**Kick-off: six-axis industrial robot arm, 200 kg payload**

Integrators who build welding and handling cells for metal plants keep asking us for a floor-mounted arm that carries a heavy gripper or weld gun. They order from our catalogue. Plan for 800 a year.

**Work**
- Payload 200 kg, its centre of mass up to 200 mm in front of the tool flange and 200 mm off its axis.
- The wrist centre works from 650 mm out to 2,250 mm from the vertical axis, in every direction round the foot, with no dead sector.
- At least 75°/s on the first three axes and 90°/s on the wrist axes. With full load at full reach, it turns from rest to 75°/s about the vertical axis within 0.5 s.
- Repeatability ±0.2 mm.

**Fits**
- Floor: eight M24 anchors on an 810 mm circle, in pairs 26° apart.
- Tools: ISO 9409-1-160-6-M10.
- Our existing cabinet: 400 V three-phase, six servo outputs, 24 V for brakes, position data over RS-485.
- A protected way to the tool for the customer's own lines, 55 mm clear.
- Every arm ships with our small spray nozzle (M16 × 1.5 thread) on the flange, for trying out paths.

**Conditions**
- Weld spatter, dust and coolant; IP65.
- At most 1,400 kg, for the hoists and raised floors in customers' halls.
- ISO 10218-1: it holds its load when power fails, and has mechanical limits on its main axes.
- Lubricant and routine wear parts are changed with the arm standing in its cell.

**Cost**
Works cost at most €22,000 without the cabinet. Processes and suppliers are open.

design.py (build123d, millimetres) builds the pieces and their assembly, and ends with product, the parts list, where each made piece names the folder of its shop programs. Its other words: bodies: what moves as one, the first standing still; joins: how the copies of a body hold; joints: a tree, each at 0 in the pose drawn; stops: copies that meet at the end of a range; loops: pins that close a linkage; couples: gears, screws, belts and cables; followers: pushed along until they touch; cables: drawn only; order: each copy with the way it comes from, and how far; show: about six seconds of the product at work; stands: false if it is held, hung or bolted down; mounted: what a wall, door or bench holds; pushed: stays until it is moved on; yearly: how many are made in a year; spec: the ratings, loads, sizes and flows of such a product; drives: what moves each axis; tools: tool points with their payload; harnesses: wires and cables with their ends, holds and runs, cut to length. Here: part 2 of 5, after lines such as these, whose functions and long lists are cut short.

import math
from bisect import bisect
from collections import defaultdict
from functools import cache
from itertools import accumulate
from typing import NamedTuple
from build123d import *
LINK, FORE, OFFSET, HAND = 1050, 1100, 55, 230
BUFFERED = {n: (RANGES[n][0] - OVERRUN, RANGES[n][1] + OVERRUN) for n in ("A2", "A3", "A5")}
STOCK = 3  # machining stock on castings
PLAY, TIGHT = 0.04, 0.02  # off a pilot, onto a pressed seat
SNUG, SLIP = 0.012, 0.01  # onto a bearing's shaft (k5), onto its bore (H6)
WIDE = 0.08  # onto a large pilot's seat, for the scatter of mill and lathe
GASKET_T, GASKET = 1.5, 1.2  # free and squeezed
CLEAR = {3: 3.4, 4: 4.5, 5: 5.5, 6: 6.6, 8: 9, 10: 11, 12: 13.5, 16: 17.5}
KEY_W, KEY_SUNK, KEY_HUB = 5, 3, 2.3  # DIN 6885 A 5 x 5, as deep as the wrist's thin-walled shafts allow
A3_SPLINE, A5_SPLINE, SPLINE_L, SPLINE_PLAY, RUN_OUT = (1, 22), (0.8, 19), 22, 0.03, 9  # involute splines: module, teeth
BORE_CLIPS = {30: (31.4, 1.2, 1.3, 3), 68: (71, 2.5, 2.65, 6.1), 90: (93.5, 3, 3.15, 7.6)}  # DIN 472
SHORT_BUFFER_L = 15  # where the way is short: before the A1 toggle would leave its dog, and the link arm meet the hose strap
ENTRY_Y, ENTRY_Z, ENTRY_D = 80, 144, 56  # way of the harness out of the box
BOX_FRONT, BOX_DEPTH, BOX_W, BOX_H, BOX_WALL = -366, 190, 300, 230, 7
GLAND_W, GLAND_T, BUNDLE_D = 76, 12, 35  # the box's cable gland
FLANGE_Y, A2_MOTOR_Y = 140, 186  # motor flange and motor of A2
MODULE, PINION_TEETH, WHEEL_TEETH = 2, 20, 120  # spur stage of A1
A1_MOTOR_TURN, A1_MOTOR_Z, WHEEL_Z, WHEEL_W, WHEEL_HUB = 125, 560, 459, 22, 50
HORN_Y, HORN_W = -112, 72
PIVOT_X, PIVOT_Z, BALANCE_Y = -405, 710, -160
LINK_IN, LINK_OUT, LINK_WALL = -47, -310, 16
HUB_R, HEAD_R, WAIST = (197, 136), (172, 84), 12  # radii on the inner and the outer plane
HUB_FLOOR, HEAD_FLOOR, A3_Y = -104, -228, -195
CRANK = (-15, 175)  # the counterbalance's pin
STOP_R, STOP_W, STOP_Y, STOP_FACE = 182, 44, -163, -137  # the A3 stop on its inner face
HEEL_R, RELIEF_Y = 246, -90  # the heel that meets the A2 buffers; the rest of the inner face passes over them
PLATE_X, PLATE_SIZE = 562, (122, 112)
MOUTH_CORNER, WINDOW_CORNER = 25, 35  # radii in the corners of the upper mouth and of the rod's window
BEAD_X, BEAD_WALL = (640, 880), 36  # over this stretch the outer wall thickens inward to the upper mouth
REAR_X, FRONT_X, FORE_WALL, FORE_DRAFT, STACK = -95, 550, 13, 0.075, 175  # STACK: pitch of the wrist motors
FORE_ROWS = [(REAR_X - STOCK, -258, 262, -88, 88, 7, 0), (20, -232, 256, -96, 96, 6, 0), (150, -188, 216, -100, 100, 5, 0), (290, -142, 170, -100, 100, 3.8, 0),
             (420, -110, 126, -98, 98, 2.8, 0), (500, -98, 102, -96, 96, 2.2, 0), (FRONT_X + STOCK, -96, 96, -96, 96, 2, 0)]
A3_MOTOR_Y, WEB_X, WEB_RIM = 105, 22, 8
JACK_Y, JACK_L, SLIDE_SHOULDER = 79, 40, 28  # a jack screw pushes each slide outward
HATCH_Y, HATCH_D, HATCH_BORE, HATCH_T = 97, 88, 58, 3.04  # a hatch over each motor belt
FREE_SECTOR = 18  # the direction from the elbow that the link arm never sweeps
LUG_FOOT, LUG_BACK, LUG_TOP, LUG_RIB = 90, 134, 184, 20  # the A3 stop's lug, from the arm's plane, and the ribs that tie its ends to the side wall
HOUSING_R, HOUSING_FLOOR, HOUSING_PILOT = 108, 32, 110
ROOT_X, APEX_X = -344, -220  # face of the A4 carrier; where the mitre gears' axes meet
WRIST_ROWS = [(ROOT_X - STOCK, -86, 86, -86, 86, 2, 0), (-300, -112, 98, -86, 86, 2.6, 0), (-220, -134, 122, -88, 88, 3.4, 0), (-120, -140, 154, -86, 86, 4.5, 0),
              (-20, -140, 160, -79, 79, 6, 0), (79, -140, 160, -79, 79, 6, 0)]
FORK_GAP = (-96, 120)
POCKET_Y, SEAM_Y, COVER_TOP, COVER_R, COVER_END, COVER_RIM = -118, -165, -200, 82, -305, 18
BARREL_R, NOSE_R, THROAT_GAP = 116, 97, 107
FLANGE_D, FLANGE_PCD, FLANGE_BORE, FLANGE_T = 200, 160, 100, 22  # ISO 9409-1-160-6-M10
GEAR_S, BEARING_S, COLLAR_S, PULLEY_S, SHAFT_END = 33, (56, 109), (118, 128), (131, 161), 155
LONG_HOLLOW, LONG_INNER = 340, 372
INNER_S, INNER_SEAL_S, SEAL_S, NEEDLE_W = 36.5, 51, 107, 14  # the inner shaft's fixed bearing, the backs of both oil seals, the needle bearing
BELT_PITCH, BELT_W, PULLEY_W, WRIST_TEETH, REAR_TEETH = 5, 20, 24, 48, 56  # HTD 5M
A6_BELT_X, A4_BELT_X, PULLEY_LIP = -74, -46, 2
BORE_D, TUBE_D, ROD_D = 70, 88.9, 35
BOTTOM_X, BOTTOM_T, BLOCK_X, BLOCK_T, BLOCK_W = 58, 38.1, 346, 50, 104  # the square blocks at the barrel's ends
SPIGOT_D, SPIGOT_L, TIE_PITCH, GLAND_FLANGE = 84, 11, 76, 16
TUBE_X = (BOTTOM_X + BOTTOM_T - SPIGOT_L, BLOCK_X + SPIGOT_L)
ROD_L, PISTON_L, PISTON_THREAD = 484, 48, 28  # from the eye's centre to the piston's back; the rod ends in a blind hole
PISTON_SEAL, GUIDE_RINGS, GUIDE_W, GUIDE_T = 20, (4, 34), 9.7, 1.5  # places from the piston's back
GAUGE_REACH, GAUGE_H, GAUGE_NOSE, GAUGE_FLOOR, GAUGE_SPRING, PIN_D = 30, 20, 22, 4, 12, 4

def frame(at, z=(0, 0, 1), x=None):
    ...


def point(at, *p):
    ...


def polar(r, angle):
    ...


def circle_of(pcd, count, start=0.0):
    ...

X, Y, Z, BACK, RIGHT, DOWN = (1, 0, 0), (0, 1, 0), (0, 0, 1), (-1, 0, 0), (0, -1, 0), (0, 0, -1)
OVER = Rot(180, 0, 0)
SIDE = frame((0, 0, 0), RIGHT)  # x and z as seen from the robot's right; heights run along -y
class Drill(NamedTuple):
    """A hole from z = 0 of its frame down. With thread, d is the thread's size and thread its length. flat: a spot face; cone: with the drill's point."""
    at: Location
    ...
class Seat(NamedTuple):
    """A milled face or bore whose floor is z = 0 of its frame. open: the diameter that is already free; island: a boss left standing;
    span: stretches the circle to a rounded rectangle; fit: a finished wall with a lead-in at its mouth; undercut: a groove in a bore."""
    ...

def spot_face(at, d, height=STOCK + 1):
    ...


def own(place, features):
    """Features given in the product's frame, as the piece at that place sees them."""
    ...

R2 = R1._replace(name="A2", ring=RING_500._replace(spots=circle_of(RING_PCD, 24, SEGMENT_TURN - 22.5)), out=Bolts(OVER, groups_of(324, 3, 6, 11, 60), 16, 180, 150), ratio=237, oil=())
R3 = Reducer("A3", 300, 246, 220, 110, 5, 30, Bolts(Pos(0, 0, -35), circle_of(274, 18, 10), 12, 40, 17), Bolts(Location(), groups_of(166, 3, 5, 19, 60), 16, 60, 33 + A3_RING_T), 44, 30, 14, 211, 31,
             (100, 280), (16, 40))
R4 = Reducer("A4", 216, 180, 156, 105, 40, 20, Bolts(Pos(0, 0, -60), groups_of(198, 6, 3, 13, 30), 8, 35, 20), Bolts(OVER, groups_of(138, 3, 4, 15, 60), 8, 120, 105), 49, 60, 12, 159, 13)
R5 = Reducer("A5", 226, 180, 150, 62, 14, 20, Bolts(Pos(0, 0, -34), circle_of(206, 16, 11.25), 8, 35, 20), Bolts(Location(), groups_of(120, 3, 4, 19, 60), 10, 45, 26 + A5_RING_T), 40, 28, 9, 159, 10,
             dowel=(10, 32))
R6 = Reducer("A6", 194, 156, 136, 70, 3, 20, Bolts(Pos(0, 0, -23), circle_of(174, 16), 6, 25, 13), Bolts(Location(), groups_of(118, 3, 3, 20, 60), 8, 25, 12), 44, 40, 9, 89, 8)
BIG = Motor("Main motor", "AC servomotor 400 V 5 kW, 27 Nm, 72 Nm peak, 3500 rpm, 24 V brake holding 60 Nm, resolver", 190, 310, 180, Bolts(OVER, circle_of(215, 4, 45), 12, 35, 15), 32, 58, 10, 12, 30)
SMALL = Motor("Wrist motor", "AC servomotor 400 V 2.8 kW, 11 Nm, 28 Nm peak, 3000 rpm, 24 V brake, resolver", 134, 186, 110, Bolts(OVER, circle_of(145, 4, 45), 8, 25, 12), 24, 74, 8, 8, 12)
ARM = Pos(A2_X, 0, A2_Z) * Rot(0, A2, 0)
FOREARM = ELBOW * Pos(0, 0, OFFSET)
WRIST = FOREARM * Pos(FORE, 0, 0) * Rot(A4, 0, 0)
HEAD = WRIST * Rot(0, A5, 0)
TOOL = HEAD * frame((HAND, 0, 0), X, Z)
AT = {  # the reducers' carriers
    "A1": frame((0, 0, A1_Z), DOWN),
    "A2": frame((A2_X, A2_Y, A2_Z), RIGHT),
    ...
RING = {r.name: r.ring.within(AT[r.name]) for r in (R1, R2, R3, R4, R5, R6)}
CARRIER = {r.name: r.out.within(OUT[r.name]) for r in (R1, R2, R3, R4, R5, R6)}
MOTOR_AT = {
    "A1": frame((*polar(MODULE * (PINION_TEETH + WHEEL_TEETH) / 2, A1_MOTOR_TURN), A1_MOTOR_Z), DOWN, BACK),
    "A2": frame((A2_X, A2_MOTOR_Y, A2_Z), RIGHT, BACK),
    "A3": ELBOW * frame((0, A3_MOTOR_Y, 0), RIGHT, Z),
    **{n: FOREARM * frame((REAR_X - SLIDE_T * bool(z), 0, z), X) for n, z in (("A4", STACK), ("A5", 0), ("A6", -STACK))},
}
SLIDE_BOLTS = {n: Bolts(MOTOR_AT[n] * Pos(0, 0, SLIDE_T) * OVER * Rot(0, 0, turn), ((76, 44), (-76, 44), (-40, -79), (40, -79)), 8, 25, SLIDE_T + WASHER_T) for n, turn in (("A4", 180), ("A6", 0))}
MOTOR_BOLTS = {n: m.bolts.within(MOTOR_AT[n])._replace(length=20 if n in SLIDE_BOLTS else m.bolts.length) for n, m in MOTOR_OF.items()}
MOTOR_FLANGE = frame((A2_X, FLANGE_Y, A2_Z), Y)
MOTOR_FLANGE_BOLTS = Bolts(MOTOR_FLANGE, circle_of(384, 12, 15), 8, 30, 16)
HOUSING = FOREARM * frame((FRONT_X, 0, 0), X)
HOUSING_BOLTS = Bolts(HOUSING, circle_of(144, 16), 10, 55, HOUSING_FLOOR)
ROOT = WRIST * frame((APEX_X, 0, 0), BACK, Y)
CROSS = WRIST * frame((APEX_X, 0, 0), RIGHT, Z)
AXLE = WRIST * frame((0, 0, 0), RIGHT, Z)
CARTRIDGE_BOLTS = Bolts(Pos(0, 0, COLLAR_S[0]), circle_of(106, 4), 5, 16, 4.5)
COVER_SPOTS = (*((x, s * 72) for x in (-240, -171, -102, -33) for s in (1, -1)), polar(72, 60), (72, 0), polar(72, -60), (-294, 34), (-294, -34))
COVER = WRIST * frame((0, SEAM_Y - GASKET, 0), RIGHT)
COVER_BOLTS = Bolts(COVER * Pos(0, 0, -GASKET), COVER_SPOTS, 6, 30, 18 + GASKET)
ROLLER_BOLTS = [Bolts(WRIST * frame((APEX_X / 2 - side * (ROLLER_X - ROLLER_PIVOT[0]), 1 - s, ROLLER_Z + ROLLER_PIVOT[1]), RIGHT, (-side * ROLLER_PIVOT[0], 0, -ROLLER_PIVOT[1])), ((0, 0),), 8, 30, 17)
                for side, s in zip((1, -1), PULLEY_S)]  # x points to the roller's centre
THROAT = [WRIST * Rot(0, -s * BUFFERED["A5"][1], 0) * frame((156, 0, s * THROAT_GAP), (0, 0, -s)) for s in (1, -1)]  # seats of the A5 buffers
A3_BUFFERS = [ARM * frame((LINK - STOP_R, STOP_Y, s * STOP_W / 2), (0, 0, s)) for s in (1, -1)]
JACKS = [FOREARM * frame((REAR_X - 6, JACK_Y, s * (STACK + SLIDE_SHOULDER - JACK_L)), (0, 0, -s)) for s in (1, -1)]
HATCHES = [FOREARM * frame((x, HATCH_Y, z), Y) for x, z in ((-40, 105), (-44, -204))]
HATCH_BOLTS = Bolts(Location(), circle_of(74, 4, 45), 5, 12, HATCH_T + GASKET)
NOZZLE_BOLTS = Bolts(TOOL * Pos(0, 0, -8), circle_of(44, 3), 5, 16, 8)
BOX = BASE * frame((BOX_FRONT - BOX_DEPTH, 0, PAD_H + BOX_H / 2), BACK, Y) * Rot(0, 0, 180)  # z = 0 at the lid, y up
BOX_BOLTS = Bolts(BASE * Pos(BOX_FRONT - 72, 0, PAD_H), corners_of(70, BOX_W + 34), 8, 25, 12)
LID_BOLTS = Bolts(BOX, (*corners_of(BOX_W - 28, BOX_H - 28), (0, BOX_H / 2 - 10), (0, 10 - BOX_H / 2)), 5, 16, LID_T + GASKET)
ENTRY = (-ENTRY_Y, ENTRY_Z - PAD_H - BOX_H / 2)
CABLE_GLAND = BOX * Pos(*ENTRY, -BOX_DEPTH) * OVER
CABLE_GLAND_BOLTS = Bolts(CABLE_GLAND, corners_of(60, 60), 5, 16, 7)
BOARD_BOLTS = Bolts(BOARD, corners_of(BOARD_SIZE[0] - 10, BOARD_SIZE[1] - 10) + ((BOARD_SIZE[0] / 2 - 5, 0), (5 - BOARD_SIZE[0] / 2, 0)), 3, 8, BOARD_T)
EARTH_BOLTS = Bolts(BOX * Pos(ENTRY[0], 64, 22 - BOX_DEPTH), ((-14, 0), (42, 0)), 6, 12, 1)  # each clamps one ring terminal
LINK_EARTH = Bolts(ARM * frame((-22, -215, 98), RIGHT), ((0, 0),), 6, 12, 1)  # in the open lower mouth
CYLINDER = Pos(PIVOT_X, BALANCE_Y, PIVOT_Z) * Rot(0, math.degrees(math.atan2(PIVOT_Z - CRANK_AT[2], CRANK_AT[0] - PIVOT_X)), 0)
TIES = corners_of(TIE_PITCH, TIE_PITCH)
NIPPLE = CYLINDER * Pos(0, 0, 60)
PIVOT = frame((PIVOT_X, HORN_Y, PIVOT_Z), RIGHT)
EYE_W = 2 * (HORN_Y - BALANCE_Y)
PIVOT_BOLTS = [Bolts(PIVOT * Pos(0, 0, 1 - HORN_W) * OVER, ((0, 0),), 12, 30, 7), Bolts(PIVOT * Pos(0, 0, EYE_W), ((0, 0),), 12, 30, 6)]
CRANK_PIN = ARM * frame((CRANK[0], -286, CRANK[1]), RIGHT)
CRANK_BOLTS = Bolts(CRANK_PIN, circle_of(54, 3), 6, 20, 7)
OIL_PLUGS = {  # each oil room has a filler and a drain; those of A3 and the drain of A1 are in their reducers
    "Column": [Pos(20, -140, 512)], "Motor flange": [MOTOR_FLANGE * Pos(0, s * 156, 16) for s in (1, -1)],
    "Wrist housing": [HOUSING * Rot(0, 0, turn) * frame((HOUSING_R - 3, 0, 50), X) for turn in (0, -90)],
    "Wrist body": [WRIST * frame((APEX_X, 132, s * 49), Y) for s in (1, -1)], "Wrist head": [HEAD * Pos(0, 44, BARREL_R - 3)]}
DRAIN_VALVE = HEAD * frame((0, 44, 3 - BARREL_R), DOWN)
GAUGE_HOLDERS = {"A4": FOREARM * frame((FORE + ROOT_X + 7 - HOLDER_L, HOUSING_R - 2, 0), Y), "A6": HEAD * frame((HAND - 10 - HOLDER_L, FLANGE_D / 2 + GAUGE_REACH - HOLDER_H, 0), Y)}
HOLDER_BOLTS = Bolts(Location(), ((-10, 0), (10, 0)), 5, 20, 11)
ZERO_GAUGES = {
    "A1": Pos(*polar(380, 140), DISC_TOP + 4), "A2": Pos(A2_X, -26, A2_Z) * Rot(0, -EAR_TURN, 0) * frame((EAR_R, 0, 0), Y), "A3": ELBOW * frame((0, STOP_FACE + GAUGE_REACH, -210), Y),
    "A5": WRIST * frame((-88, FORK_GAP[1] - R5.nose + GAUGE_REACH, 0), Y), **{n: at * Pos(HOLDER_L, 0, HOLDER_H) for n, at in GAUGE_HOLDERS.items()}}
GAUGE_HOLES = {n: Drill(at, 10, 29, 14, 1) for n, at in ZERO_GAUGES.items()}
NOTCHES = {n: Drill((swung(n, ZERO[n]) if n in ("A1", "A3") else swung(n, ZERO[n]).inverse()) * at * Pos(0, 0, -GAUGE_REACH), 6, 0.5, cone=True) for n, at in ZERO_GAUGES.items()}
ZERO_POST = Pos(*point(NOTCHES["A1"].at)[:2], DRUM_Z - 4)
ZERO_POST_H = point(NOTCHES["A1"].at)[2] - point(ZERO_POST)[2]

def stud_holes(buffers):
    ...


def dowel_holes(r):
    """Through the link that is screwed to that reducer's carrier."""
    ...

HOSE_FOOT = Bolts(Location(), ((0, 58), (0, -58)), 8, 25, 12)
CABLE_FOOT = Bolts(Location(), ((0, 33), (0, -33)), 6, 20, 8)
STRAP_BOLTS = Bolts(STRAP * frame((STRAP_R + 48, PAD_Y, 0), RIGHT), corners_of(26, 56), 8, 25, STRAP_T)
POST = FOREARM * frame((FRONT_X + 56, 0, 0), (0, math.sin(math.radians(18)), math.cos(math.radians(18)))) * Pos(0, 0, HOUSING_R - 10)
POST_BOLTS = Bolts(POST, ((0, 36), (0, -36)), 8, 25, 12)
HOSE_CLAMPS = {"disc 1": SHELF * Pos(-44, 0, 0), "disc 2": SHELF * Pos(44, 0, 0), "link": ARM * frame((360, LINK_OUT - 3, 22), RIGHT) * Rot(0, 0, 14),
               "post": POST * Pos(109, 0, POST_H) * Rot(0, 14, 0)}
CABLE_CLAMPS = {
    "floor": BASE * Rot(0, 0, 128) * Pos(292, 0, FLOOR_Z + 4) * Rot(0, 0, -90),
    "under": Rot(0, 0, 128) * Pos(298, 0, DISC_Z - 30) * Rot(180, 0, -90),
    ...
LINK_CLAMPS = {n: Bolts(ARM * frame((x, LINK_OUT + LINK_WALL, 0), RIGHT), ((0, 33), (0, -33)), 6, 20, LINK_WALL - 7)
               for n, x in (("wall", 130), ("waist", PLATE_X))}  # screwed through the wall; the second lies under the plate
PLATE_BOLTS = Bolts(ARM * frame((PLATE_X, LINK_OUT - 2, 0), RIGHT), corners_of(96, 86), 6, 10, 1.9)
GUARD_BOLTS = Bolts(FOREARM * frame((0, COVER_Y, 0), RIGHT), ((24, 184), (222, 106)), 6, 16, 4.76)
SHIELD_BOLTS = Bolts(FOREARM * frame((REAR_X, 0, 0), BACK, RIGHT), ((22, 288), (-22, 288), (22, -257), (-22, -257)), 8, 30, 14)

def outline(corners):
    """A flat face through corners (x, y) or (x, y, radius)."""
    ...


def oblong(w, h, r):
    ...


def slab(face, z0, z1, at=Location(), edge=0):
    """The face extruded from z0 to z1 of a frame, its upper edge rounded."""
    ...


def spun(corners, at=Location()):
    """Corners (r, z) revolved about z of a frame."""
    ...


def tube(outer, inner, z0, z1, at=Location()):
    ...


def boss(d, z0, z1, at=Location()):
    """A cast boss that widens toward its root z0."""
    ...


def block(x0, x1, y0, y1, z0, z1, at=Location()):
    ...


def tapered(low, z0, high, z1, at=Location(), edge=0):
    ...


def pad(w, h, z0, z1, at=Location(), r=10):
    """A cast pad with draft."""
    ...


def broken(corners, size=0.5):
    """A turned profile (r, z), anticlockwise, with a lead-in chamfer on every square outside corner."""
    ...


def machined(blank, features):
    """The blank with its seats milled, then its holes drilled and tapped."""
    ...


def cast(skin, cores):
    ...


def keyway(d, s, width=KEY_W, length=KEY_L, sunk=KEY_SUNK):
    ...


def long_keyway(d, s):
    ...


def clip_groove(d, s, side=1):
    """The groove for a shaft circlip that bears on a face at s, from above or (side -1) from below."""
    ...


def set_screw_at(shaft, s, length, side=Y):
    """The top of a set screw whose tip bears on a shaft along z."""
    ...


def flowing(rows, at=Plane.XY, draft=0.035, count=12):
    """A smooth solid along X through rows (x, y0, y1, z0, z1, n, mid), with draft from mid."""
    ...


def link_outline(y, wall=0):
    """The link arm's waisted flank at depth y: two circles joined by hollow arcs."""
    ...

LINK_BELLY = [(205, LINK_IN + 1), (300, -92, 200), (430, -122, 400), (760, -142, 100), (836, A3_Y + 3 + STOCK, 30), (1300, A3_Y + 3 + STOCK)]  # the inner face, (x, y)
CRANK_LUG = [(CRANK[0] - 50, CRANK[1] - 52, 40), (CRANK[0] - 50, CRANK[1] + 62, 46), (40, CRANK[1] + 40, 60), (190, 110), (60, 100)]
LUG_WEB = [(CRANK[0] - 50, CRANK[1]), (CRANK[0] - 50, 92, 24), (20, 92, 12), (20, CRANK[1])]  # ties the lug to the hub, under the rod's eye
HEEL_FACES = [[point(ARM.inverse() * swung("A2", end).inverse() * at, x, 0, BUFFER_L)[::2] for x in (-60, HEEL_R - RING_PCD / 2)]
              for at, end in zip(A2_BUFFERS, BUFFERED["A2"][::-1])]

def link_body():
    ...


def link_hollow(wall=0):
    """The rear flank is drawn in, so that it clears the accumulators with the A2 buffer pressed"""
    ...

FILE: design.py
def link_bead():
    """What the outer wall and its corners gain inside toward the upper mouth, where the box hands its torsion to the open head."""
    ends = [outline([(-130, -140), (-130, 140), (LINK_OUT + wall, half, r), (LINK_OUT + wall, -half, r)]) for wall, half, r in ((LINK_WALL - 2, 86, 12), (BEAD_WALL, 68, 36))]
    with BuildPart() as part:
        add(block(*BEAD_X, LINK_OUT, -130, -200, 200))
        add(tapered(ends[0], BEAD_X[0], ends[1], BEAD_X[1], frame((0, 0, 0), X)), mode=Mode.SUBTRACT)
    return part.part


def link_heel():
    """The sector of the inner face whose ends meet the A2 buffers."""
    (a, b), (c, d) = HEEL_FACES
    with BuildSketch() as sketch:
        with BuildLine():
            Polyline(b, a, (0, 0), c, d)
            RadiusArc(d, b, math.hypot(*b))
        make_face()
    return sketch.sketch


@cache
def link_skin():
    with BuildPart() as part:
        add(link_body())
        add(link_hollow(), mode=Mode.SUBTRACT)
        add(slab(outline([(205, 0), *LINK_BELLY, (1300, 0)]), -300, 300), mode=Mode.SUBTRACT)
        # the box opens toward the hub and toward the head
        add(slab(outline([(-260, HUB_FLOOR), (-140, HUB_FLOOR, 120), (-22, -168, 130), (16, -330), (-260, -330)]), -300, 300), mode=Mode.SUBTRACT)
        add(slab(outline([(800, -330), (1010, -244, 200), (1300, -240), (1300, -330)]), -300, 300), mode=Mode.SUBTRACT)
        add(spun([(0, 96), (132, 96), (104, 128, 60), (50, 158, 80), (0, 160)], SIDE))  # dome of the hub
        add(slab(Pos(LINK - STOP_R - 9, STOP_FACE + STOCK - 33) * oblong(68, 66, 6), -STOP_W / 2, STOP_W / 2))
        add(slab(outline(CRANK_LUG), 60, 286 + STOCK, SIDE))
        add(slab(outline(LUG_WEB), 60, 205, SIDE))
        add(spun([(HUB_R[0] + 2, 30), (420, 30), (420, -RELIEF_Y), (HUB_R[0] + 2, -RELIEF_Y, 5)], SIDE), mode=Mode.SUBTRACT)
        add(slab(link_heel(), 58, -HUB_FLOOR - 1, SIDE))
        add(boss(26, -42, STOCK, ARM.inverse() * NOTCHES["A2"].at))
        add(boss(26, -100, STOCK, ARM.inverse() * LINK_EARTH.at))
        add(pad(64, 140, -20, STOCK, ARM.inverse() * HOSE_CLAMPS["link"]))
        add(pad(*PLATE_SIZE, -14, STOCK, ARM.inverse() * PLATE_BOLTS.at, 6))
    return part.part


@cache
def link_cores():
    with BuildPart() as room:
        add(tapered(link_outline(-90, LINK_WALL), 90, link_outline(LINK_OUT + LINK_WALL, LINK_WALL), -LINK_OUT - LINK_WALL, SIDE, 12))
        add(link_bead(), mode=Mode.SUBTRACT)
        with BuildPart() as mouth:
            add(tapered(link_outline(-210, LINK_WALL + 1), 210, link_outline(-335, LINK_WALL + 1), 335, SIDE))
            add(tube(450, 0, 200, 400, Pos(LINK, 0, 0) * SIDE), mode=Mode.INTERSECT)
            fillet(mouth.edges().filter_by_position(Axis.Y, -300, -240).sort_by(Axis.X)[:2], MOUTH_CORNER)
        add(slab(outline([(-300, 0), (-300, HUB_FLOOR - 2), (270, HUB_FLOOR - 2, 200), (430, -139, 400), (750, -158, 100), (836, HEAD_FLOOR - STOCK, 120), (1300, HEAD_FLOOR - STOCK), (1300, 0)]), -300, 300), mode=Mode.SUBTRACT)
        add(spun([(0, 96), (133, 96), (105, 129, 60), (50, 159, 80), (0, 161)], SIDE), mode=Mode.SUBTRACT)
        add(block(-120, 20, -340, 0, 112, 300), mode=Mode.SUBTRACT)
        add(slab(outline(LUG_WEB), 60, 205, SIDE), mode=Mode.SUBTRACT)
        add(link_hollow(LINK_WALL + 2), mode=Mode.SUBTRACT)
        add(boss(27, -110, STOCK + 1, ARM.inverse() * LINK_EARTH.at), mode=Mode.SUBTRACT)
    dome = spun([(0, 20), (112, 20), (108, 96, 20), (88, 116, 50), (46, 140, 70), (0, 142)], SIDE)
    with BuildPart() as fork:  # room for the rod's eye, and a pocket in the lug
        add(slab(outline([(-90, 124, 10), (220, 124), (220, 260), (-90, 260)]), -HUB_FLOOR + 1, -BALANCE_Y + 30, SIDE))
        fillet(fork.edges().filter_by(Axis.Z).group_by(Axis.X)[-1], WINDOW_CORNER)
        add(boss(52, 90, -BALANCE_Y - 30, Pos(CRANK[0], 0, CRANK[1]) * SIDE), mode=Mode.SUBTRACT)
        add(slab(outline([(20, 100), (110, 100), (110, 146, 10), (20, 204, 10)]), -BALANCE_Y, 272, SIDE))
    return [room.part, dome, fork.part, tube(35 - 2 * STOCK, 0, -110, 40, ARM.inverse() * CRANK_PIN)]


LINK_CUTS = own(ARM, [
    Seat(AT["A2"] * OVER * Pos(0, 0, 3), 404, STOCK + 1, open=216),
    Seat(AT["A2"] * OVER, R2.carrier + WIDE, 3, open=216, fit=True),
    Seat(AT["A3"] * OVER * Pos(0, 0, 3), 312, STOCK + 1),
    Seat(AT["A3"] * OVER, R3.carrier + WIDE, 3, fit=True),
    *CARRIER["A2"].tapped(), Seat(AT["A3"] * Pos(0, 0, A3_Y - HEAD_FLOOR), 196, 44), *CARRIER["A3"].clear(), *dowel_holes(R3),
    Seat(CRANK_PIN, 76, STOCK + 1), Seat(CRANK_PIN * Pos(0, 0, -98), 35, 98, fit=True), Drill(CRANK_PIN * Pos(0, 0, -156), 22, 44), *CRANK_BOLTS.tapped(),
    Seat(HOSE_CLAMPS["link"], 20, STOCK + 1, span=(50, 126)), *HOSE_FOOT.within(HOSE_CLAMPS["link"]).tapped(),
    Seat(PLATE_BOLTS.at, 20, STOCK + 1, span=(PLATE_SIZE[0] - 12, PLATE_SIZE[1] - 12)), *PLATE_BOLTS.tapped(),
    *(f for b in LINK_CLAMPS.values() for f in (*b.sunk(10), *b.clear())), *stud_holes(A3_BUFFERS), Seat(LINK_EARTH.at, 28, STOCK + 1), *LINK_EARTH.tapped(),
    Seat(NOTCHES["A2"].at, 32, STOCK + 1), Seat(ARM * frame((LINK - STOP_R - 9, STOP_FACE, 0), Y), 86, STOCK + 1), NOTCHES["A2"], NOTCHES["A3"],
])


def make_link_arm():
    return machined(cast(link_skin(), link_cores()), LINK_CUTS)


def on_forearm(at):
    return FOREARM.inverse() * at


def stop_lug():
    """The lug on the reducer's barrel whose ends meet the A3 buffers, with a rib under each end."""
    def ends(back, reach):
        return [point(Rot(0, -end, 0), -r, 0, -math.copysign(STOP_W / 2 + SHORT_BUFFER_L + back, end))[::2] for end in BUFFERED["A3"] for r in (130, STOP_R + reach)]

    elbow = Pos(0, 0, -OFFSET) * SIDE
    with BuildPart() as part:
        a, b, c, d = ends(0, 22)
        add(slab(outline([a, b, (*polar(STOP_R + 46, FREE_SECTOR), 150), d, c]), LUG_FOOT, LUG_TOP, elbow))
        a, b, c, d = ends(LUG_RIB, 100)
        add(slab(outline([a, b, d, c]), LUG_FOOT, LUG_BACK, elbow), mode=Mode.SUBTRACT)
    return part.part


@cache
def forearm_skin():
    with BuildPart() as part:
        add(flowing(FORE_ROWS, Plane.XZ, FORE_DRAFT))
        # motor plate, with an ear above and below for the shield
        add(tapered(Pos(0, 21) * oblong(182, 596, 62), REAR_X - STOCK - 1, Pos(0, 22) * oblong(150, 570, 52), REAR_X + 52, frame((0, 0, 0), X), 16))
        add(spun([(0, R3.seat + STOCK), (R3.flange / 2, R3.seat + STOCK), (R3.flange / 2 + 3, A3_Y + 73, 6), (0, A3_Y + 73)], on_forearm(AT["A3"])))  # barrel of the A3 reducer
        add(stop_lug())
        add(pad(186, 196, 40, -STOCK, on_forearm(MOTOR_AT["A3"]) * Rot(0, 0, 90), 20))
        add(pad(64, 96, -24, STOCK, on_forearm(STRAP_BOLTS.at)))
        for x, y in GUARD_BOLTS.spots:
            add(boss(20, -68, STOCK, on_forearm(GUARD_BOLTS.at) * Pos(x, y, 0)))
        add(slab(outline([(-48, -70), (48, -70), (16, 18, 12), (-16, 18, 12)]), -22, STOCK, on_forearm(ZERO_GAUGES["A3"])))  # ear for the zeroing gauge
        for hatch, jack in zip(HATCHES, JACKS):
            add(boss(HATCH_D + 2, -HATCH_Y, STOCK, on_forearm(hatch)))
            add(slab(Pos(7, 0) * oblong(30, 18, 4), -19, 0, on_forearm(jack)))
        add(pad(40, 90, -24, STOCK, on_forearm(CABLE_CLAMPS["top"])))
        add(spun([(0, 120), (32, 120), (20, 180, 12), (0, 180)], Pos(362, 0, 0)))  # horn for added loads
    return part.part


@cache
def forearm_cores():
    along = frame((0, 0, 0), X)
    with BuildPart() as room:  # belt room, bearing web and shaft tunnel
        add(flowing([(x, y0 + FORE_WALL + 1, y1 - FORE_WALL - 1, z0 + FORE_WALL, z1 - FORE_WALL, n, mid) for x, y0, y1, z0, z1, n, mid in FORE_ROWS], Plane.XZ, FORE_DRAFT))
        for x0, x1 in ((-200, REAR_X + 18), (WEB_X - WEB_RIM - STOCK, WEB_X + 19), (FRONT_X - 36, 700)):
            add(block(x0, x1, -200, 200, -400, 400), mode=Mode.SUBTRACT)
        add(tube(R3.flange - 20, 0, A3_Y + 70, 0, on_forearm(AT["A3"])), mode=Mode.SUBTRACT)
        add(block(-110, 96, 72, 200, -OFFSET - 96, 96 - OFFSET), mode=Mode.SUBTRACT)
        add(tube(82, 0, 0, 60, along))
        add(tube(HOUSING_PILOT - 2 * STOCK, 0, FRONT_X - 50, FRONT_X + 50, along))
        for z in (STACK, 0, -STACK):
            add(tube(118 if z else SMALL.pilot - 2 * STOCK, 0, REAR_X - 50, REAR_X + 30, Pos(0, 0, z) * along))  # with room to hook the belts on
        for z in (145, -150):
            add(slab(oblong(96, 110, 30), 0, 60, Pos(0, 0, z) * along))
        add(spun([(0, 10), (R3.body / 2 - STOCK, 10), (R3.body / 2 - STOCK, R3.seat - 16), (R3.body / 2 + 2, R3.seat - 21), (R3.body / 2 + 2, -R3.length - 3), (78, -R3.length - 3), (77, -R3.length - 21),
                  (30, -R3.length - 22), (30, -R3.length - 30), (0, -R3.length - 30)], on_forearm(AT["A3"])))
        add(spun([(0, -40), (32, -40), (32, 50), (27, 56), (27, 68), (21, 74), (21, 180), (0, 180)], on_forearm(MOTOR_AT["A3"])))
        for at in HATCHES:
            add(tube(HATCH_BORE, 0, -70, 40, on_forearm(at)))
    return [room.part]


FOREARM_CUTS = [
    Seat(frame((REAR_X, 0, 21), BACK), 40, STOCK + 2, span=(100, 562)), *(Seat(frame((REAR_X, 0, z), BACK), 24, STOCK + 2, span=(164, 120)) for z in (-256, 256)),
    Seat(frame((REAR_X, JACK_Y, 0), BACK), 28, STOCK + 2, span=(0, 298)),  # the jack screws' way in
    Seat(frame((WEB_X - WEB_RIM, 0, 0), BACK), 100, STOCK + 1, open=80), Seat(frame((WEB_X + 13, 0, 0), BACK), 90 - SLIP, 13 + WEB_RIM, open=80, fit=True),  # bearing 61913
    Seat(frame((WEB_X, 0, 0), BACK), BORE_CLIPS[90][0], BORE_CLIPS[90][2], undercut=True),
    *own(FOREARM, [
        Seat(MOTOR_AT["A5"] * OVER * Pos(0, 0, -19), SMALL.pilot + WIDE, 19, open=102, fit=True), *(h for b in (MOTOR_BOLTS["A5"], *SLIDE_BOLTS.values(), SHIELD_BOLTS) for h in b.tapped()),
        Seat(HOUSING, 200, STOCK + 1, open=102), Seat(HOUSING * Pos(0, 0, -8), HOUSING_PILOT + WIDE, 8, open=102, fit=True), *HOUSING_BOLTS.tapped(),
        Seat(AT["A3"] * Pos(0, 0, R3.seat), R3.flange + 6, 25, open=236), Seat(AT["A3"] * Pos(0, 0, R3.seat - 21), R3.body + WIDE, 21, open=238, fit=True), *RING["A3"].tapped(),
        Seat(MOTOR_AT["A3"] * OVER, 36, STOCK + 1, span=(166, 166)), Seat(MOTOR_AT["A3"] * OVER * Pos(0, 0, -5), BIG.pilot + WIDE, 5, open=62, fit=True), *MOTOR_BOLTS["A3"].tapped(),
        Seat(STRAP_BOLTS.at, 20, STOCK + 1, span=(50, 82)), *STRAP_BOLTS.tapped(),
        *(Seat(GUARD_BOLTS.at * Pos(x, y, 0), 26, STOCK + 1) for x, y in GUARD_BOLTS.spots), *GUARD_BOLTS.tapped(),
        Seat(CABLE_CLAMPS["top"], 20, STOCK + 4, span=(26, 76)), *CABLE_FOOT.within(CABLE_CLAMPS["top"]).tapped(),
        *(f for at in HATCHES for f in (Seat(at, HATCH_D + 6, STOCK + 1, open=HATCH_BORE - 2), *HATCH_BOLTS.within(at).tapped())), *(Drill(at, 6, 24, 22) for at in JACKS),
        spot_face(ZERO_GAUGES["A3"], 24), GAUGE_HOLES["A3"], Drill(FOREARM * frame((REAR_X + 52, 0, 282), X), 10, 20, 16),  # for added loads
    ]),
]


def make_forearm():
    return machined(cast(forearm_skin(), forearm_cores()), FOREARM_CUTS)


def shield_section(grow):
    """The cowl across the forearm, (y, z): a roof over the motors and a wall beside their plugs."""
    g = grow
    return outline([(-58 - g, 272 - g), (-58 - g, 346 + g, 50 + g), (158 + g, 346 + g, 70 + g), (158 + g, -280 - g), (148 - g, -280 - g), (148 - g, 336 - g, 60 - g), (-48 + g, 336 - g, 40 - g), (-48 + g, 272 - g)])


def shield_feet(g):
    """Above and below the motors."""
    return [outline([(-52 - g, 262 - g, 6), (-52 - g, 342, 46), (154, 342, 66), (154, 262 - g, 6)]), outline([(-44 - g, -245 + g, 10), (154, -245 + g, 4), (154, -276 - g, 4), (-44 - g, -276 - g, 10)])]


@cache
def shield_skin():
    along = frame((0, 0, 0), X)
    with BuildPart() as part:
        add(tapered(shield_section(2.7), REAR_X + STOCK, shield_section(-2.7), -378, along))
        add(slab(outline([(-400, 240), (-322, 356), (-400, 356)]), -200, 200, SIDE), mode=Mode.SUBTRACT)
        add(slab(outline([(-400, 60), (-400, -290), (-180, -290), (-330, -180, 120)]), -200, 200, SIDE), mode=Mode.SUBTRACT)
        for feet in zip(shield_feet(0), shield_feet(-0.6)):
            add(tapered(feet[0], REAR_X + STOCK, feet[1], REAR_X - SHIELD_BOLTS.grip - STOCK, along))
    return part.part


SHIELD_CUTS = [Seat(frame((REAR_X, 50, 304), X), 20, STOCK + 1, span=(206, 76)), *(Seat(frame((REAR_X, 153, z), X), 22, STOCK + 1, span=(0, 280)) for z in (140, -140)),
               Seat(frame((REAR_X, 55, -260), X), 20, STOCK + 1, span=(198, 28)), *own(FOREARM, SHIELD_BOLTS.clear())]
SHIELD_SEATS = own(FOREARM, [spot_face(at, 20) for at in SHIELD_BOLTS.heads()])  # under the screws' heads


def make_motor_shield():
    return machined(shield_skin(), SHIELD_CUTS + SHIELD_SEATS)


def cover_outline(inset=0):
    r, end = COVER_R - inset, COVER_END + inset
    with BuildSketch() as sketch:
        add(outline([(0, -r), (0, r), (end, r, 46 - inset), (end, -r, 46 - inset)]))
        Circle(r)
    return sketch.sketch


@cache
def wrist_skin():
    with BuildPart() as part:
        add(flowing(WRIST_ROWS))
        with BuildPart(mode=Mode.SUBTRACT):  # the cheeks end round
            add(block(-10, 120, -200, 200, -120, 120))
            add(tube(2 * COVER_R - 6, 0, -200, 200, SIDE), mode=Mode.SUBTRACT)
        add(slab(cover_outline(), 84, -SEAM_Y + STOCK, SIDE))  # belt case
        add(spun([(0, 100), (COVER_R - 1, 100), (COVER_R - 1, 163, 6), (0, 163)], frame((0, 0, 0), Y)))  # cheek on the A5 carrier
        add(pad(84, 128, 90, 132 + STOCK, frame((APEX_X, 0, 0), Y), 40))  # seat of the core plug and the oil plugs
        add(boss(13, -10, 2, WRIST.inverse() * NOTCHES["A4"].at))
    return part.part


@cache
def wrist_cores():
    apex = -THROAT_GAP / math.sin(math.radians(BUFFERED["A5"][1]))
    x, z = polar(183, BUFFERED["A5"][1])
    throat = [(140, -z), (140, z), (apex + x, z), (apex, 0, 60), (apex + x, -z)]
    gap = slab(outline(throat), -FORK_GAP[1] + STOCK, -FORK_GAP[0], SIDE)
    with BuildPart() as room:  # oil-filled gear chamber and dry belt pocket
        add(spun([(0, -170), (31 - STOCK, -170), (31 - STOCK, -104), (54, -98, 10), (54, 80, 8), (45 - STOCK, 84), (45 - STOCK, 130), (0, 130)], Pos(APEX_X, 0, 0) * SIDE))
        add(tube(90 - 2 * STOCK, 0, 20, 170, WRIST.inverse() * ROOT))
        add(slab(cover_outline(COVER_RIM), -POCKET_Y + STOCK, 210, SIDE))
        add(tube(90 - 2 * STOCK, 0, 80, 130, SIDE))
        for bolt, s in zip(ROLLER_BOLTS, PULLEY_S):
            add(boss(28, -POCKET_Y - s, STOCK, WRIST.inverse() * bolt.at), mode=Mode.SUBTRACT)
    return [gap, room.part]


WRIST_CUTS = [
    Seat(frame(((COVER_END + COVER_R) / 2, SEAM_Y, 0), RIGHT), 60, STOCK + 1, span=(COVER_R - COVER_END - 54, 2 * COVER_R - 54)),
    Seat(frame((0, 146, 0), Y), 142, 18), Seat(frame((0, FORK_GAP[1] - 4, 0), Y), 60, 30, fit=True),
    Seat(frame((APEX_X, 132, 0), Y), 90, 12, span=(0, 44)), Seat(frame((APEX_X, 122, 0), Y), 62, 10, open=54, fit=True),
    *(Seat(frame((-25, FORK_GAP[1] - 12, -s * 0.5), (0, 0, s)), 24, 90, span=(216, 0)) for s in (1, -1)),  # inner face of the cheek
    *own(WRIST, [
        *(f for at in (ROOT, CROSS, AXLE) for f in (Seat(at * Pos(0, 0, COLLAR_S[0]), 121, 10 if at is ROOT else STOCK + 1, open=82),
                                                    Seat(at * Pos(0, 0, 34 if at is ROOT else 80), 90, 84 if at is ROOT else 38, open=82, fit=True), *CARTRIDGE_BOLTS.within(at).tapped())),
        Seat(AT["A4"] * OVER, 180, STOCK + 1, open=82), *CARRIER["A4"].tapped(), *CARRIER["A5"].clear(), *dowel_holes(R5), *COVER_BOLTS.tapped(),
        Seat(ZERO_GAUGES["A5"], 24, 28), GAUGE_HOLES["A5"]._replace(depth=21), Seat(NOTCHES["A4"].at, 21, STOCK), NOTCHES["A4"],
        Seat(AT["A4"] * Pos(0, 0, 11) * OVER, 210, 11, island=184.4),  # the track of the A4 gauge's pin
        *(f for at in OIL_PLUGS["Wrist body"] for f in (Drill(at, 16, 19, 15, 1.5), Drill(at, 8, 62))), *stud_holes(THROAT), *(f for b in ROLLER_BOLTS for f in (Seat(b.at, 34, STOCK + 1), *b.tapped())),
    ]),
]


def make_wrist_body():
    return machined(cast(wrist_skin(), wrist_cores()), WRIST_CUTS)


@cache
def belt_cover_skin():
    return tapered(cover_outline(), -STOCK, cover_outline(1.5), SEAM_Y - COVER_TOP, edge=15)


@cache
def belt_cover_cores():
    return [tapered(cover_outline(COVER_RIM), -STOCK - 1, cover_outline(COVER_RIM + 2), SEAM_Y - COVER_TOP - 8, edge=6)]


BELT_COVER_CUTS = [Seat(Pos((COVER_END + COVER_R) / 2, 0, 0) * OVER, 60, STOCK + 1, span=(COVER_R - COVER_END - 54, 2 * COVER_R - 54)), *own(COVER, COVER_BOLTS.clear()),
                   *(Seat(Pos(x, y, COVER_BOLTS.grip - GASKET) * Rot(0, 0, 180 if x < -280 else math.degrees(math.atan2(y, max(x, 0)))) * Pos(6, 0, 0), 15, 18, span=(12, 0)) for x, y in COVER_SPOTS)]


def make_belt_cover():
    return machined(cast(belt_cover_skin(), belt_cover_cores()), BELT_COVER_CUTS)


HEAD_NEAR, HEAD_FAR, NOSE_X = -88, FORK_GAP[1] + R5.seat, HAND - FLANGE_T + R6.seat

@cache
def head_skin():
    with BuildPart() as part:
        add(spun([(0, HEAD_NEAR - STOCK), (80, HEAD_NEAR - STOCK), (BARREL_R - 3, -62, 36), (BARREL_R, 20, 200), (BARREL_R, HEAD_FAR + STOCK), (0, HEAD_FAR + STOCK)], frame((0, 0, 0), Y, BACK)))
        add(spun([(0, 20), (80, 20), (NOSE_R - 2, 112, 80), (NOSE_R, NOSE_X + STOCK), (0, NOSE_X + STOCK)], frame((0, 0, 0), X, Z)))
        add(pad(30, 54, 84, NOSE_R + STOCK, frame((150, 0, 0), RIGHT), 6))  # for a tool's bracket
        add(pad(36, 26, -34, STOCK, HEAD.inverse() * GAUGE_HOLDERS["A6"], 6))
    return part.part


@cache
def head_cores():
    with BuildPart() as room:
        add(spun([(0, -130), (55 - STOCK, -130), (55 - STOCK, -79), (50 - STOCK, -78), (50 - STOCK, -61), (60, -57), (60, 18), (70, 24), (70, 53), (92, 54), (92, HEAD_FAR - 17), (90 - STOCK, HEAD_FAR - 12), (90 - STOCK, 130), (0, 130)], frame((0, 0, 0), Y)))
        add(spun([(0, 30), (40 - STOCK, 30), (40 - STOCK, 98), (62, 104, 6), (72, 122, 6), (80, 134), (80, NOSE_X - 19), (78 - STOCK, NOSE_X - 14), (78 - STOCK, 230), (0, 230)], frame((0, 0, 0), X)))
        with BuildPart():
            add(spun([(0, -56), (94, -56, 24), (96, 28, 10), (0, 28)], frame((0, 0, 0), Y)))
            add(block(68, 200, -200, 200, -200, 200), mode=Mode.SUBTRACT)
    return [room.part]


HEAD_CUTS = [
    Seat(frame((0, HEAD_NEAR, 0), RIGHT), 172, STOCK + 3, open=102), Seat(frame((0, HEAD_NEAR + 13, 0), RIGHT), 110 - SLIP, 13, open=92, fit=True),  # bearing 61817
    Seat(frame((0, HEAD_NEAR + 23, 0), RIGHT), 100, 10, open=92, fit=True),  # shaft seal 85 x 100 x 9
    Seat(frame((96, 0, 0), X), 88, 8, open=72), Seat(frame((64, 0, 0), X), 80 + SLIP, 32, open=72, fit=True),  # bearing 6208, whose bore passes the mitre gear
    *(Drill(frame((104, 0, s * 54), X), 12, 40) for s in (1, -1)),  # oil ways to the A6 reducer
    *(Drill(frame((156, -NOSE_R - STOCK, s * 18), RIGHT), 6, 11, 8.5) for s in (1, -1)),
    *own(HEAD, [
        Seat(AT["A5"] * Pos(0, 0, R5.seat), 2 * BARREL_R + 2, 14, open=172), Seat(AT["A5"] * Pos(0, 0, R5.seat - 17), R5.body + WIDE, 17, open=172, fit=True), *RING["A5"].tapped(),
        Seat(AT["A6"] * Pos(0, 0, R6.seat), 2 * NOSE_R + 4, STOCK + 1, open=148), Seat(AT["A6"] * Pos(0, 0, R6.seat - 19), R6.body + WIDE, 19, open=148, fit=True), *RING["A6"].tapped(),
        *(f for at in (*OIL_PLUGS["Wrist head"], DRAIN_VALVE) for f in (Seat(at, 28, STOCK + 1), Drill(at, 16, 19, 15, 1.5), Drill(at, 12, 48))),
        Seat(GAUGE_HOLDERS["A6"], 46, STOCK + 1), *HOLDER_BOLTS.within(GAUGE_HOLDERS["A6"]).tapped(),
    ]),
]


def make_wrist_head():
    return machined(cast(head_skin(), head_cores()), HEAD_CUTS)


@cache
def box_skin():
    with BuildPart() as part:
        add(tapered(oblong(BOX_W, BOX_H - 4, 20), STOCK, oblong(BOX_W - 12, BOX_H - 16, 16), -BOX_DEPTH, edge=8))
        add(block(-BOX_W / 2 - 30, BOX_W / 2 + 30, -BOX_H / 2 - STOCK, 12 - BOX_H / 2, 20 - BOX_DEPTH, 124 - BOX_DEPTH))  # foot
        add(pad(GLAND_W + 2, GLAND_W + 2, -2, STOCK, BOX.inverse() * CABLE_GLAND))
    return part.part


@cache
def box_cores():
    with BuildPart() as room:
        add(tapered(oblong(BOX_W - 7 - 2 * BOX_WALL, BOX_H - 11 - 2 * BOX_WALL, 14), -18, oblong(BOX_W - 12 - 2 * BOX_WALL, BOX_H - 16 - 2 * BOX_WALL, 10), BOX_WALL - BOX_DEPTH, edge=5))
        add(slab(oblong(BOX_W - 40, BOX_H - 40, 26), -30, 40))
        add([boss(13, 0, -18, BOX.inverse() * CABLE_GLAND * Pos(x, y, 0)) for x, y in CABLE_GLAND_BOLTS.spots], mode=Mode.SUBTRACT)
        add(tube(ENTRY_D, 0, -BOX_DEPTH - 30, 20 - BOX_DEPTH, Pos(*ENTRY)))
        for bolts in (BOARD_BOLTS, EARTH_BOLTS):
            add([boss(2 * bolts.d + 3, -18, STOCK, BOX.inverse() * bolts.at * Pos(x, y, 0)) for x, y in bolts.spots], mode=Mode.SUBTRACT)
    return [room.part]


BOX_CUTS = [Seat(Location(), 44, STOCK + 1, span=(BOX_W - 38, BOX_H - 38)), Seat(frame((0, -BOX_H / 2, 72 - BOX_DEPTH), RIGHT), 36, STOCK + 1, span=(BOX_W + 44, 88)),
            *own(BOX, [*LID_BOLTS.tapped(), *BOX_BOLTS.clear(), *BOARD_BOLTS.tapped(), *EARTH_BOLTS.tapped(), Seat(CABLE_GLAND, 22, STOCK + 1, span=(GLAND_W - 16, GLAND_W - 16)), *CABLE_GLAND_BOLTS.tapped(),
                       *(Seat(b.at * Pos(x, y, 0), 2 * b.d + 8, STOCK + 1) for b in (BOARD_BOLTS, EARTH_BOLTS) for x, y in b.spots)])]


def make_connector_box():
    return machined(cast(box_skin(), box_cores()), BOX_CUTS)


# ================================================================ turned pieces: profiles (r, z), grooves (r0, r1, z0, z1), and what is milled or drilled
def stepped(outside, inside=None, chamfer=0.5):
    """A profile from diameters and the heights between them: z0, d, z1, d, z2 ..."""
    def side(steps):
        return [(d / 2, z) for d, a, b in zip(steps[1::2], steps[0::2], steps[2::2]) for z in (a, b)]
    return broken(side(outside) + side(inside or (outside[0], 0, outside[-1]))[::-1], chamfer)


def turned(profile, grooves=(), cuts=()):
    with BuildPart() as part:
        add(spun(profile))
        for r0, r1, z0, z1 in grooves:
            add(tube(2 * r1, 2 * r0, z0, z1), mode=Mode.SUBTRACT)
    return machined(part.part, cuts) if cuts else part.part


def end_slot(width, bore, outer, end, length):
    """An open slot through a socket's wall, for the key of the shaft that plugs in."""
    return Seat(frame((bore / 2 - 2, 0, end), X, Z), width + 0.04, (outer - bore) / 2 + 3, span=(2 * length - width, 0))


def run_out(spline, outer, z0):
    """The groove into which the hob runs at the end of a spline."""
    module, teeth = spline
    return (module * (teeth / 2 - 1.3), outer / 2 + 0.5, z0, z0 + RUN_OUT)


def over_tips(module, teeth):
    return module * (teeth + 2)


def between_tips(module, teeth):
    return round(module * (teeth - 2), 1)


SEAT_17, SEAT_40, PLUG_40 = 17 + SNUG, 40 + SNUG, 40 - PLAY
O_RINGS = {"O ring": (60.5, 5), "Barrel O ring": (78, 3), "Cartridge O ring": (85, 2.5), "Inner face O ring": (118, 3), "Outer face O ring": (165, 3), "Motor O ring": (176, 2), "Flange O ring": (355, 3.55)}  # bore, cord
FACE_RINGS, CORD_GROOVE = ("Inner face O ring", "Outer face O ring"), (3.5, 2.4)  # width and depth for a cord of 3
BOSS_H = A2_MOTOR_Y - FLANGE_Y
MOTOR_FLANGE_PROFILE = stepped((-16, 362 - PLAY, 0, 408, 16, 262, BOSS_H), (-16, 150, BOSS_H - 5, BIG.pilot, BOSS_H), 1)  # closes the oil room of A2
MOTOR_FLANGE_GROOVES = [(178.2, 182, -11, -6.6)]  # O-ring 355 x 3.55
MOTOR_FLANGE_CUTS = own(MOTOR_FLANGE, [*MOTOR_FLANGE_BOLTS.clear(), *MOTOR_BOLTS["A2"].tapped(), *(Drill(at, 16, 38, 35, 1.5) for at in OIL_PLUGS["Motor flange"])])
HOUSING_L = FORE + ROOT_X + R4.seat - FRONT_X
HOUSING_PROFILE = stepped((-6, HOUSING_PILOT - PLAY, 0, 2 * HOUSING_R, HOUSING_L), (-6, 92, HOUSING_FLOOR - 10, 100, HOUSING_FLOOR, 162, HOUSING_L - 46, R4.body + WIDE, HOUSING_L), 1)  # oil room of A4, on a shaft seal 80 x 100 x 10
HOUSING_GROOVES = [(HOUSING_R - 1, HOUSING_R + 1, HOUSING_L - 14, HOUSING_L - 12)]  # seam
HOUSING_CUTS = [
    *(Seat(Pos(0, 0, CORD_GROOVE[1]) * OVER, sum(O_RINGS[n]) + CORD_GROOVE[0], CORD_GROOVE[1], island=sum(O_RINGS[n]) - CORD_GROOVE[0]) for n in FACE_RINGS),  # inside and outside the screws
    *own(HOUSING, [*HOUSING_BOLTS.clear(), *RING["A4"].tapped(), Seat(POST, 20, 11, span=(44, 94)), *POST_BOLTS.tapped(),
                   *(f for at in OIL_PLUGS["Wrist housing"] for f in (Seat(at, 26, 3), Drill(at, 16, 32, 29, 1.5))),
                   Seat(GAUGE_HOLDERS["A4"], 20, 3, span=(24, 44)), *HOLDER_BOLTS.within(GAUGE_HOLDERS["A4"]).tapped()])]
FLANGE_PROFILE = stepped((-FLANGE_T - 2, FLANGE_D, 0), (-FLANGE_T - 2, R6.carrier, -FLANGE_T, 26, -8, FLANGE_BORE, 0), 0.8)
FLANGE_CUTS = [*own(TOOL, [*CARRIER["A6"].sunk(11), *CARRIER["A6"].clear(), *NOZZLE_BOLTS.tapped(), NOTCHES["A6"]]),
               *(Drill(Pos(x, y, 0), 10, 29, 27) for x, y in circle_of(FLANGE_PCD, 6, 30)), Drill(Pos(FLANGE_PCD / 2, 0, 0), 10, 25, reamed=True)]
HOLDER_PROFILE = stepped((-8, 62, 0, 32, 14))
HOLDER_CUTS = [*own(TOOL, NOZZLE_BOLTS.clear()), Drill(Pos(0, 0, 14), 16, 28, 26, 1.5)]
CARTRIDGE_PROFILE = stepped((54, 85 - SLIP, 88, 90 - PLAY, COLLAR_S[0], 120 - PLAY, COLLAR_S[1]), (54, 62, BEARING_S[0], 68 + SLIP, COLLAR_S[1]), 0.4)
CLIP_S, O_RING_S = BEARING_S[1] + 15, 102
CARTRIDGE_GROOVES = [(33, BORE_CLIPS[68][0] / 2, CLIP_S, CLIP_S + BORE_CLIPS[68][2]), (43, 46, O_RING_S - 1.5, O_RING_S + 1.5)]
CARTRIDGE_CUTS = [*CARTRIDGE_BOLTS.sunk(6), *CARTRIDGE_BOLTS.clear()]
BIG_KEY_S, SMALL_KEY_S, PLUG_L = GEAR_S + 14, 26, 32
PULLEY_KEY_S = [s + 9 for s in PULLEY_S]
HOLLOW_LAND, INNER_LAND = (45, BEARING_S[0] + 15, BEARING_S[1]), (20, INNER_S + 7, INNER_SEAL_S + 3)  # where the lip seals run, hard and ground to DIN 3760: diameter, from, to


def hollow_profile(end):
    """Outside, the land of the cartridge's seal lies between the bearings."""
    tail, rear = ((SHAFT_END + 4.5,), (end - NEEDLE_W, 30 - TIGHT)) if end == SHAFT_END else ((CLIP_S, PLUG_40, end), (end - 7, 30 + SLIP))
    return stepped((GEAR_S, SEAT_40, HOLLOW_LAND[1], HOLLOW_LAND[0], HOLLOW_LAND[2], SEAT_40, *tail), (GEAR_S, 30 + SLIP, INNER_S + 7, 28, INNER_SEAL_S, 25.4, *rear, tail[-1]), 0.3)


HOLLOW_CUTS = [keyway(40, BIG_KEY_S), long_keyway(40, PULLEY_KEY_S[0])]
LONG_HOLLOW_CUTS = [keyway(40, BIG_KEY_S), long_keyway(40, LONG_HOLLOW - PLUG_L / 2)]
BAR_20, AXLE_TIP, TOE_S, PULLEY_END = 20.637, -72, 16.1, PULLEY_S[1] + PULLEY_W
HOLLOW_GROOVE, TOE_GROOVE, END_GROOVE = clip_groove(40, SHAFT_END), clip_groove(17, TOE_S, -1), clip_groove(17, PULLEY_END)
INNER_GROOVE = (14.5, BORE_CLIPS[30][0] / 2, INNER_S - BORE_CLIPS[30][2], INNER_S)
INNER_SEATS = (SEAT_17, INNER_LAND[1], INNER_LAND[0], INNER_LAND[2], BAR_20)  # the fixed bearing, then the seal's land
CROSS_PROFILE = stepped((TOE_S - 3, *INNER_SEATS, SHAFT_END - NEEDLE_W, SEAT_17, PULLEY_END + 3))
CROSS_CUTS = [keyway(17, SMALL_KEY_S), long_keyway(17, PULLEY_KEY_S[1])]
AXLE_PROFILE = stepped((AXLE_TIP, over_tips(*A5_SPLINE), GEAR_S - 1, *INNER_SEATS, SHAFT_END - NEEDLE_W, SEAT_17, PULLEY_END + 3))
AXLE_GROOVES = [END_GROOVE, clip_groove(17, INNER_S, -1), run_out(A5_SPLINE, 17, AXLE_TIP + SPLINE_L)]
AXLE_CUTS = [long_keyway(17, PULLEY_KEY_S[1])]
STUB_PROFILE = stepped((TOE_S - 3, *INNER_SEATS, LONG_HOLLOW - 7, SEAT_17, LONG_HOLLOW + 4, over_tips(*A5_SPLINE), LONG_INNER))
STUB_GROOVES = [TOE_GROOVE, run_out(A5_SPLINE, 17, LONG_INNER - SPLINE_L - RUN_OUT)]
STUB_CUTS = [keyway(17, SMALL_KEY_S)]
NOSE_BEARING_S = 76
SPACER_PROFILE = stepped((BEARING_S[0], 47.625, NOSE_BEARING_S), (BEARING_S[0], 40.2, NOSE_BEARING_S))

# The three concentric drive shafts in the forearm
A4_END, A6_END, A5_END = 595, FORE + APEX_X - LONG_HOLLOW + PLUG_L, FORE + APEX_X - LONG_INNER + SPLINE_L
A4_START, A4_KEY_X, A6_KEY_X = A4_BELT_X + PULLEY_LIP + 7, A4_BELT_X + 25, A6_BELT_X + 15
A4_TUBE_PROFILE = stepped((A4_START, 65 + TIGHT, WEB_X + 13, 69.85, A4_END - PLUG_L, 65 - PLAY, A4_END), (A4_START, 55.85, A4_END))
A4_TUBE_CUTS = [long_keyway(65, A4_KEY_X), long_keyway(65, A4_END - PLUG_L / 2)]
A6_TUBE_PROFILE = stepped((A6_BELT_X - 6, 50 + SNUG, A4_START, 53.975, A6_END), (A6_BELT_X - 6, 38.1, A6_END - PLUG_L - 2, 40, A6_END))
A6_TUBE_GROOVE = clip_groove(50, A6_BELT_X, -1)
A6_TUBE_CUTS = [long_keyway(50, A6_KEY_X), end_slot(KEY_W, 40, 54, A6_END, PLUG_L - 2)]
A5_START = REAR_X + 22
A5_SHAFT_PROFILE = stepped((A5_START, 31.75, A5_END), (A5_START, SMALL.shaft, REAR_X + SMALL.reach + 0.15, 12.7, A5_END - SPLINE_L - 4, between_tips(*A5_SPLINE), A5_END))
A5_SHAFT_GROOVES = [(6.5, over_tips(*A5_SPLINE) / 2 + 0.4, A5_END - SPLINE_L - 4, A5_END - SPLINE_L)]  # relief behind the socket
A5_SET_SCREW = set_screw_at(SMALL.shaft - PLAY, A5_START + 36, 4, BACK)
A5_SHAFT_CUTS = [end_slot(SMALL.key, SMALL.shaft, 32, A5_START, 53), Drill(A5_SET_SCREW, 4, 8, 6.5)]

# The A3 motor brings its coupling with it, so that only the reducer's slim shaft has to pass the wrist's drive tubes
COUPLING_END = BIG.reach + SPLINE_L + 3
COUPLING_PROFILE = stepped((6, 44.45, BIG.reach + 6, 35, COUPLING_END), (6, BIG.shaft, BIG.reach, between_tips(*A3_SPLINE), COUPLING_END))
COUPLING_SCREW = set_screw_at(BIG.shaft - PLAY, 32, 6, BACK)
COUPLING_CUTS = [end_slot(BIG.key, BIG.shaft, 45, 6, 50), Drill(COUPLING_SCREW, 6, 12, 10)]

CHEEK_CAP_PROFILE = stepped((FORK_GAP[1] - 4, 60 - PLAY, FORK_GAP[1] + 2, 60 + 4.5 * TIGHT, 146, 98, 156), chamfer=1)  # centres the A5 carrier
GEAR_CAP_PROFILE = stepped((123, 62 + 4.5 * TIGHT, 132, 74, 135), chamfer=1)
ZERO_PROFILE = stepped((-GAUGE_NOSE, 8.5, -12, 10, 0, 15.875, GAUGE_H), chamfer=0.3)
ZERO_GROOVES = [(4.25, 6, -2, 0)]
ZERO_FLATS = [Seat(Pos(s * 10.5, 0, 3), 7, GAUGE_H - 2, span=(0, 12)) for s in (1, -1)]
ZERO_BORES = [Drill(Pos(0, 0, GAUGE_H), 8.5, GAUGE_H - GAUGE_FLOOR, flat=True), Drill(Pos(0, 0, GAUGE_FLOOR), PIN_D, GAUGE_FLOOR + GAUGE_NOSE + 1, reamed=True)]
PIN_TIP, PIN_CLIPS = 2 - GAUGE_REACH, (-GAUGE_NOSE - 0.6, GAUGE_FLOOR + GAUGE_SPRING)
PIN_GROOVES = [(1.6, 2.5, z - 0.02, z + 0.63) for z in PIN_CLIPS]  # DIN 6799 3.2
SPRING_WIRE, SPRING_D, SPRING_FREE = 0.6, 7, 18
POST_PROFILE = stepped((-24, 16, 0, 31.75, ZERO_POST_H), chamfer=1.2)
POST_GROOVES = [(6.5, 9, -4, 0)]
POST_CUTS = [*own(ZERO_POST, [NOTCHES["A1"]]), Drill(frame((16, 0, 40), X), 10, 33)]  # the notch, and a hole for a tommy bar

EYE_PROFILE = stepped((0.3 - EYE_W / 2, 76, -40, 124, 40, 76, EYE_W / 2 - 0.3), (0.3 - EYE_W / 2, 55, EYE_W / 2 - 0.3), 1)
EYE_CUTS = [Seat(frame((BOTTOM_X, 0, 0), X), 30, 5, span=(40, 70)), *own(CYLINDER * SIDE, [Seat(NIPPLE, 12, 3), Drill(NIPPLE, 6, 10, 7.5), Drill(NIPPLE, 4, 36)])]
BARREL_PROFILE = stepped((TUBE_X[0], SPIGOT_D - PLAY, TUBE_X[0] + SPIGOT_L + 0.5, TUBE_D, BLOCK_X - 0.5, SPIGOT_D - PLAY, TUBE_X[1]), (TUBE_X[0], BORE_D, TUBE_X[1]))  # one honed bore, held by the tie rods
BARREL_SEAL = BLOCK_X + 5
BARREL_GROOVES = [(SPIGOT_D / 2 - CORD_GROOVE[1], SPIGOT_D / 2 + 1, BARREL_SEAL - CORD_GROOVE[0] / 2, BARREL_SEAL + CORD_GROOVE[0] / 2)]
TIE_X, TIE_THREAD = (BOTTOM_X + BOTTOM_T - 18, BLOCK_X + BLOCK_T + GLAND_FLANGE + 14), 21
TIE_PROFILE = stepped((TIE_X[0], 12, TIE_X[0] + TIE_THREAD + 4, 12.7, TIE_X[1] - TIE_THREAD - 4, 12, TIE_X[1]), chamfer=1.1)
TIE_GROOVES = [(4.8, 7, z, z + 4) for z in (TIE_X[0] + TIE_THREAD, TIE_X[1] - TIE_THREAD - 4)]
ROD_SHOULDER = PISTON_L - ROD_L
ROD_PROFILE = stepped((ROD_SHOULDER - PISTON_THREAD, 24, ROD_SHOULDER, ROD_D, -76, 24, -46), chamfer=1.4)
ROD_GROOVES = [(10.5, 13, ROD_SHOULDER - 4, ROD_SHOULDER), (10.5, 13, -76, -72)]
PISTON_PROFILE = stepped((0, BORE_D - 0.6, PISTON_L), chamfer=1)  # it rides on its guide rings
PISTON_GROOVES = [(30, 36, PISTON_SEAL, PISTON_SEAL + 8), *((BORE_D / 2 - GUIDE_T, 36, z, z + GUIDE_W) for z in GUIDE_RINGS)]
PISTON_CUTS = [Drill(Pos(0, 0, PISTON_L), 24, PISTON_THREAD + 8.5, PISTON_THREAD + 3.5, 2)]
GLAND_NOSE = 28
GLAND_PROFILE = stepped((-22, BORE_D - PLAY, 0, 132, GLAND_FLANGE, 56, GLAND_NOSE), (-22, 43.6, -11, ROD_D + 0.1, GLAND_NOSE - 7, 45, GLAND_NOSE), 0.6)  # seats for the rod seal and the wiper
GLAND_GROOVES = [(30.7, 36, -14.3, -8.7), (21, 22.5, -19, -11)]
GLAND_CUTS = [*(Seat(Rot(0, 0, 90 * k) * Pos(BLOCK_W / 2 + 10, 0, -0.5), 20, GLAND_FLANGE + 1, span=(0, 84)) for k in range(4)), *(Drill(Pos(x, y, GLAND_FLANGE), CLEAR[12], GLAND_FLANGE + 1) for x, y in TIES)]
PIVOT_PIN_PROFILE = stepped((1 - HORN_W, 45 - PLAY, 0, 50 - PLAY, EYE_W), chamfer=0.8)
PIVOT_PIN_CUTS = own(PIVOT, [h for b in PIVOT_BOLTS for h in b.tapped()])
PIVOT_CAP_PROFILE = stepped((0, 112, 14), chamfer=2)
PIVOT_CAP_CUTS = [Seat(Pos(0, 0, 6), 26, 9), Drill(Pos(0, 0, 6), CLEAR[12], 7)]
CRANK_PIN_PROFILE = stepped((-196, 22 - 2 * PLAY, -154, 35 - PLAY, 0, 69.85, 7), chamfer=1)
CRANK_PIN_CUTS = own(CRANK_PIN, CRANK_BOLTS.clear())
WHEEL_PROFILE = stepped((0, MODULE * (WHEEL_TEETH + 2), WHEEL_W, 64, WHEEL_HUB), (0, 40, WHEEL_HUB))
WHEEL_KEYWAY = 20 + 3.3
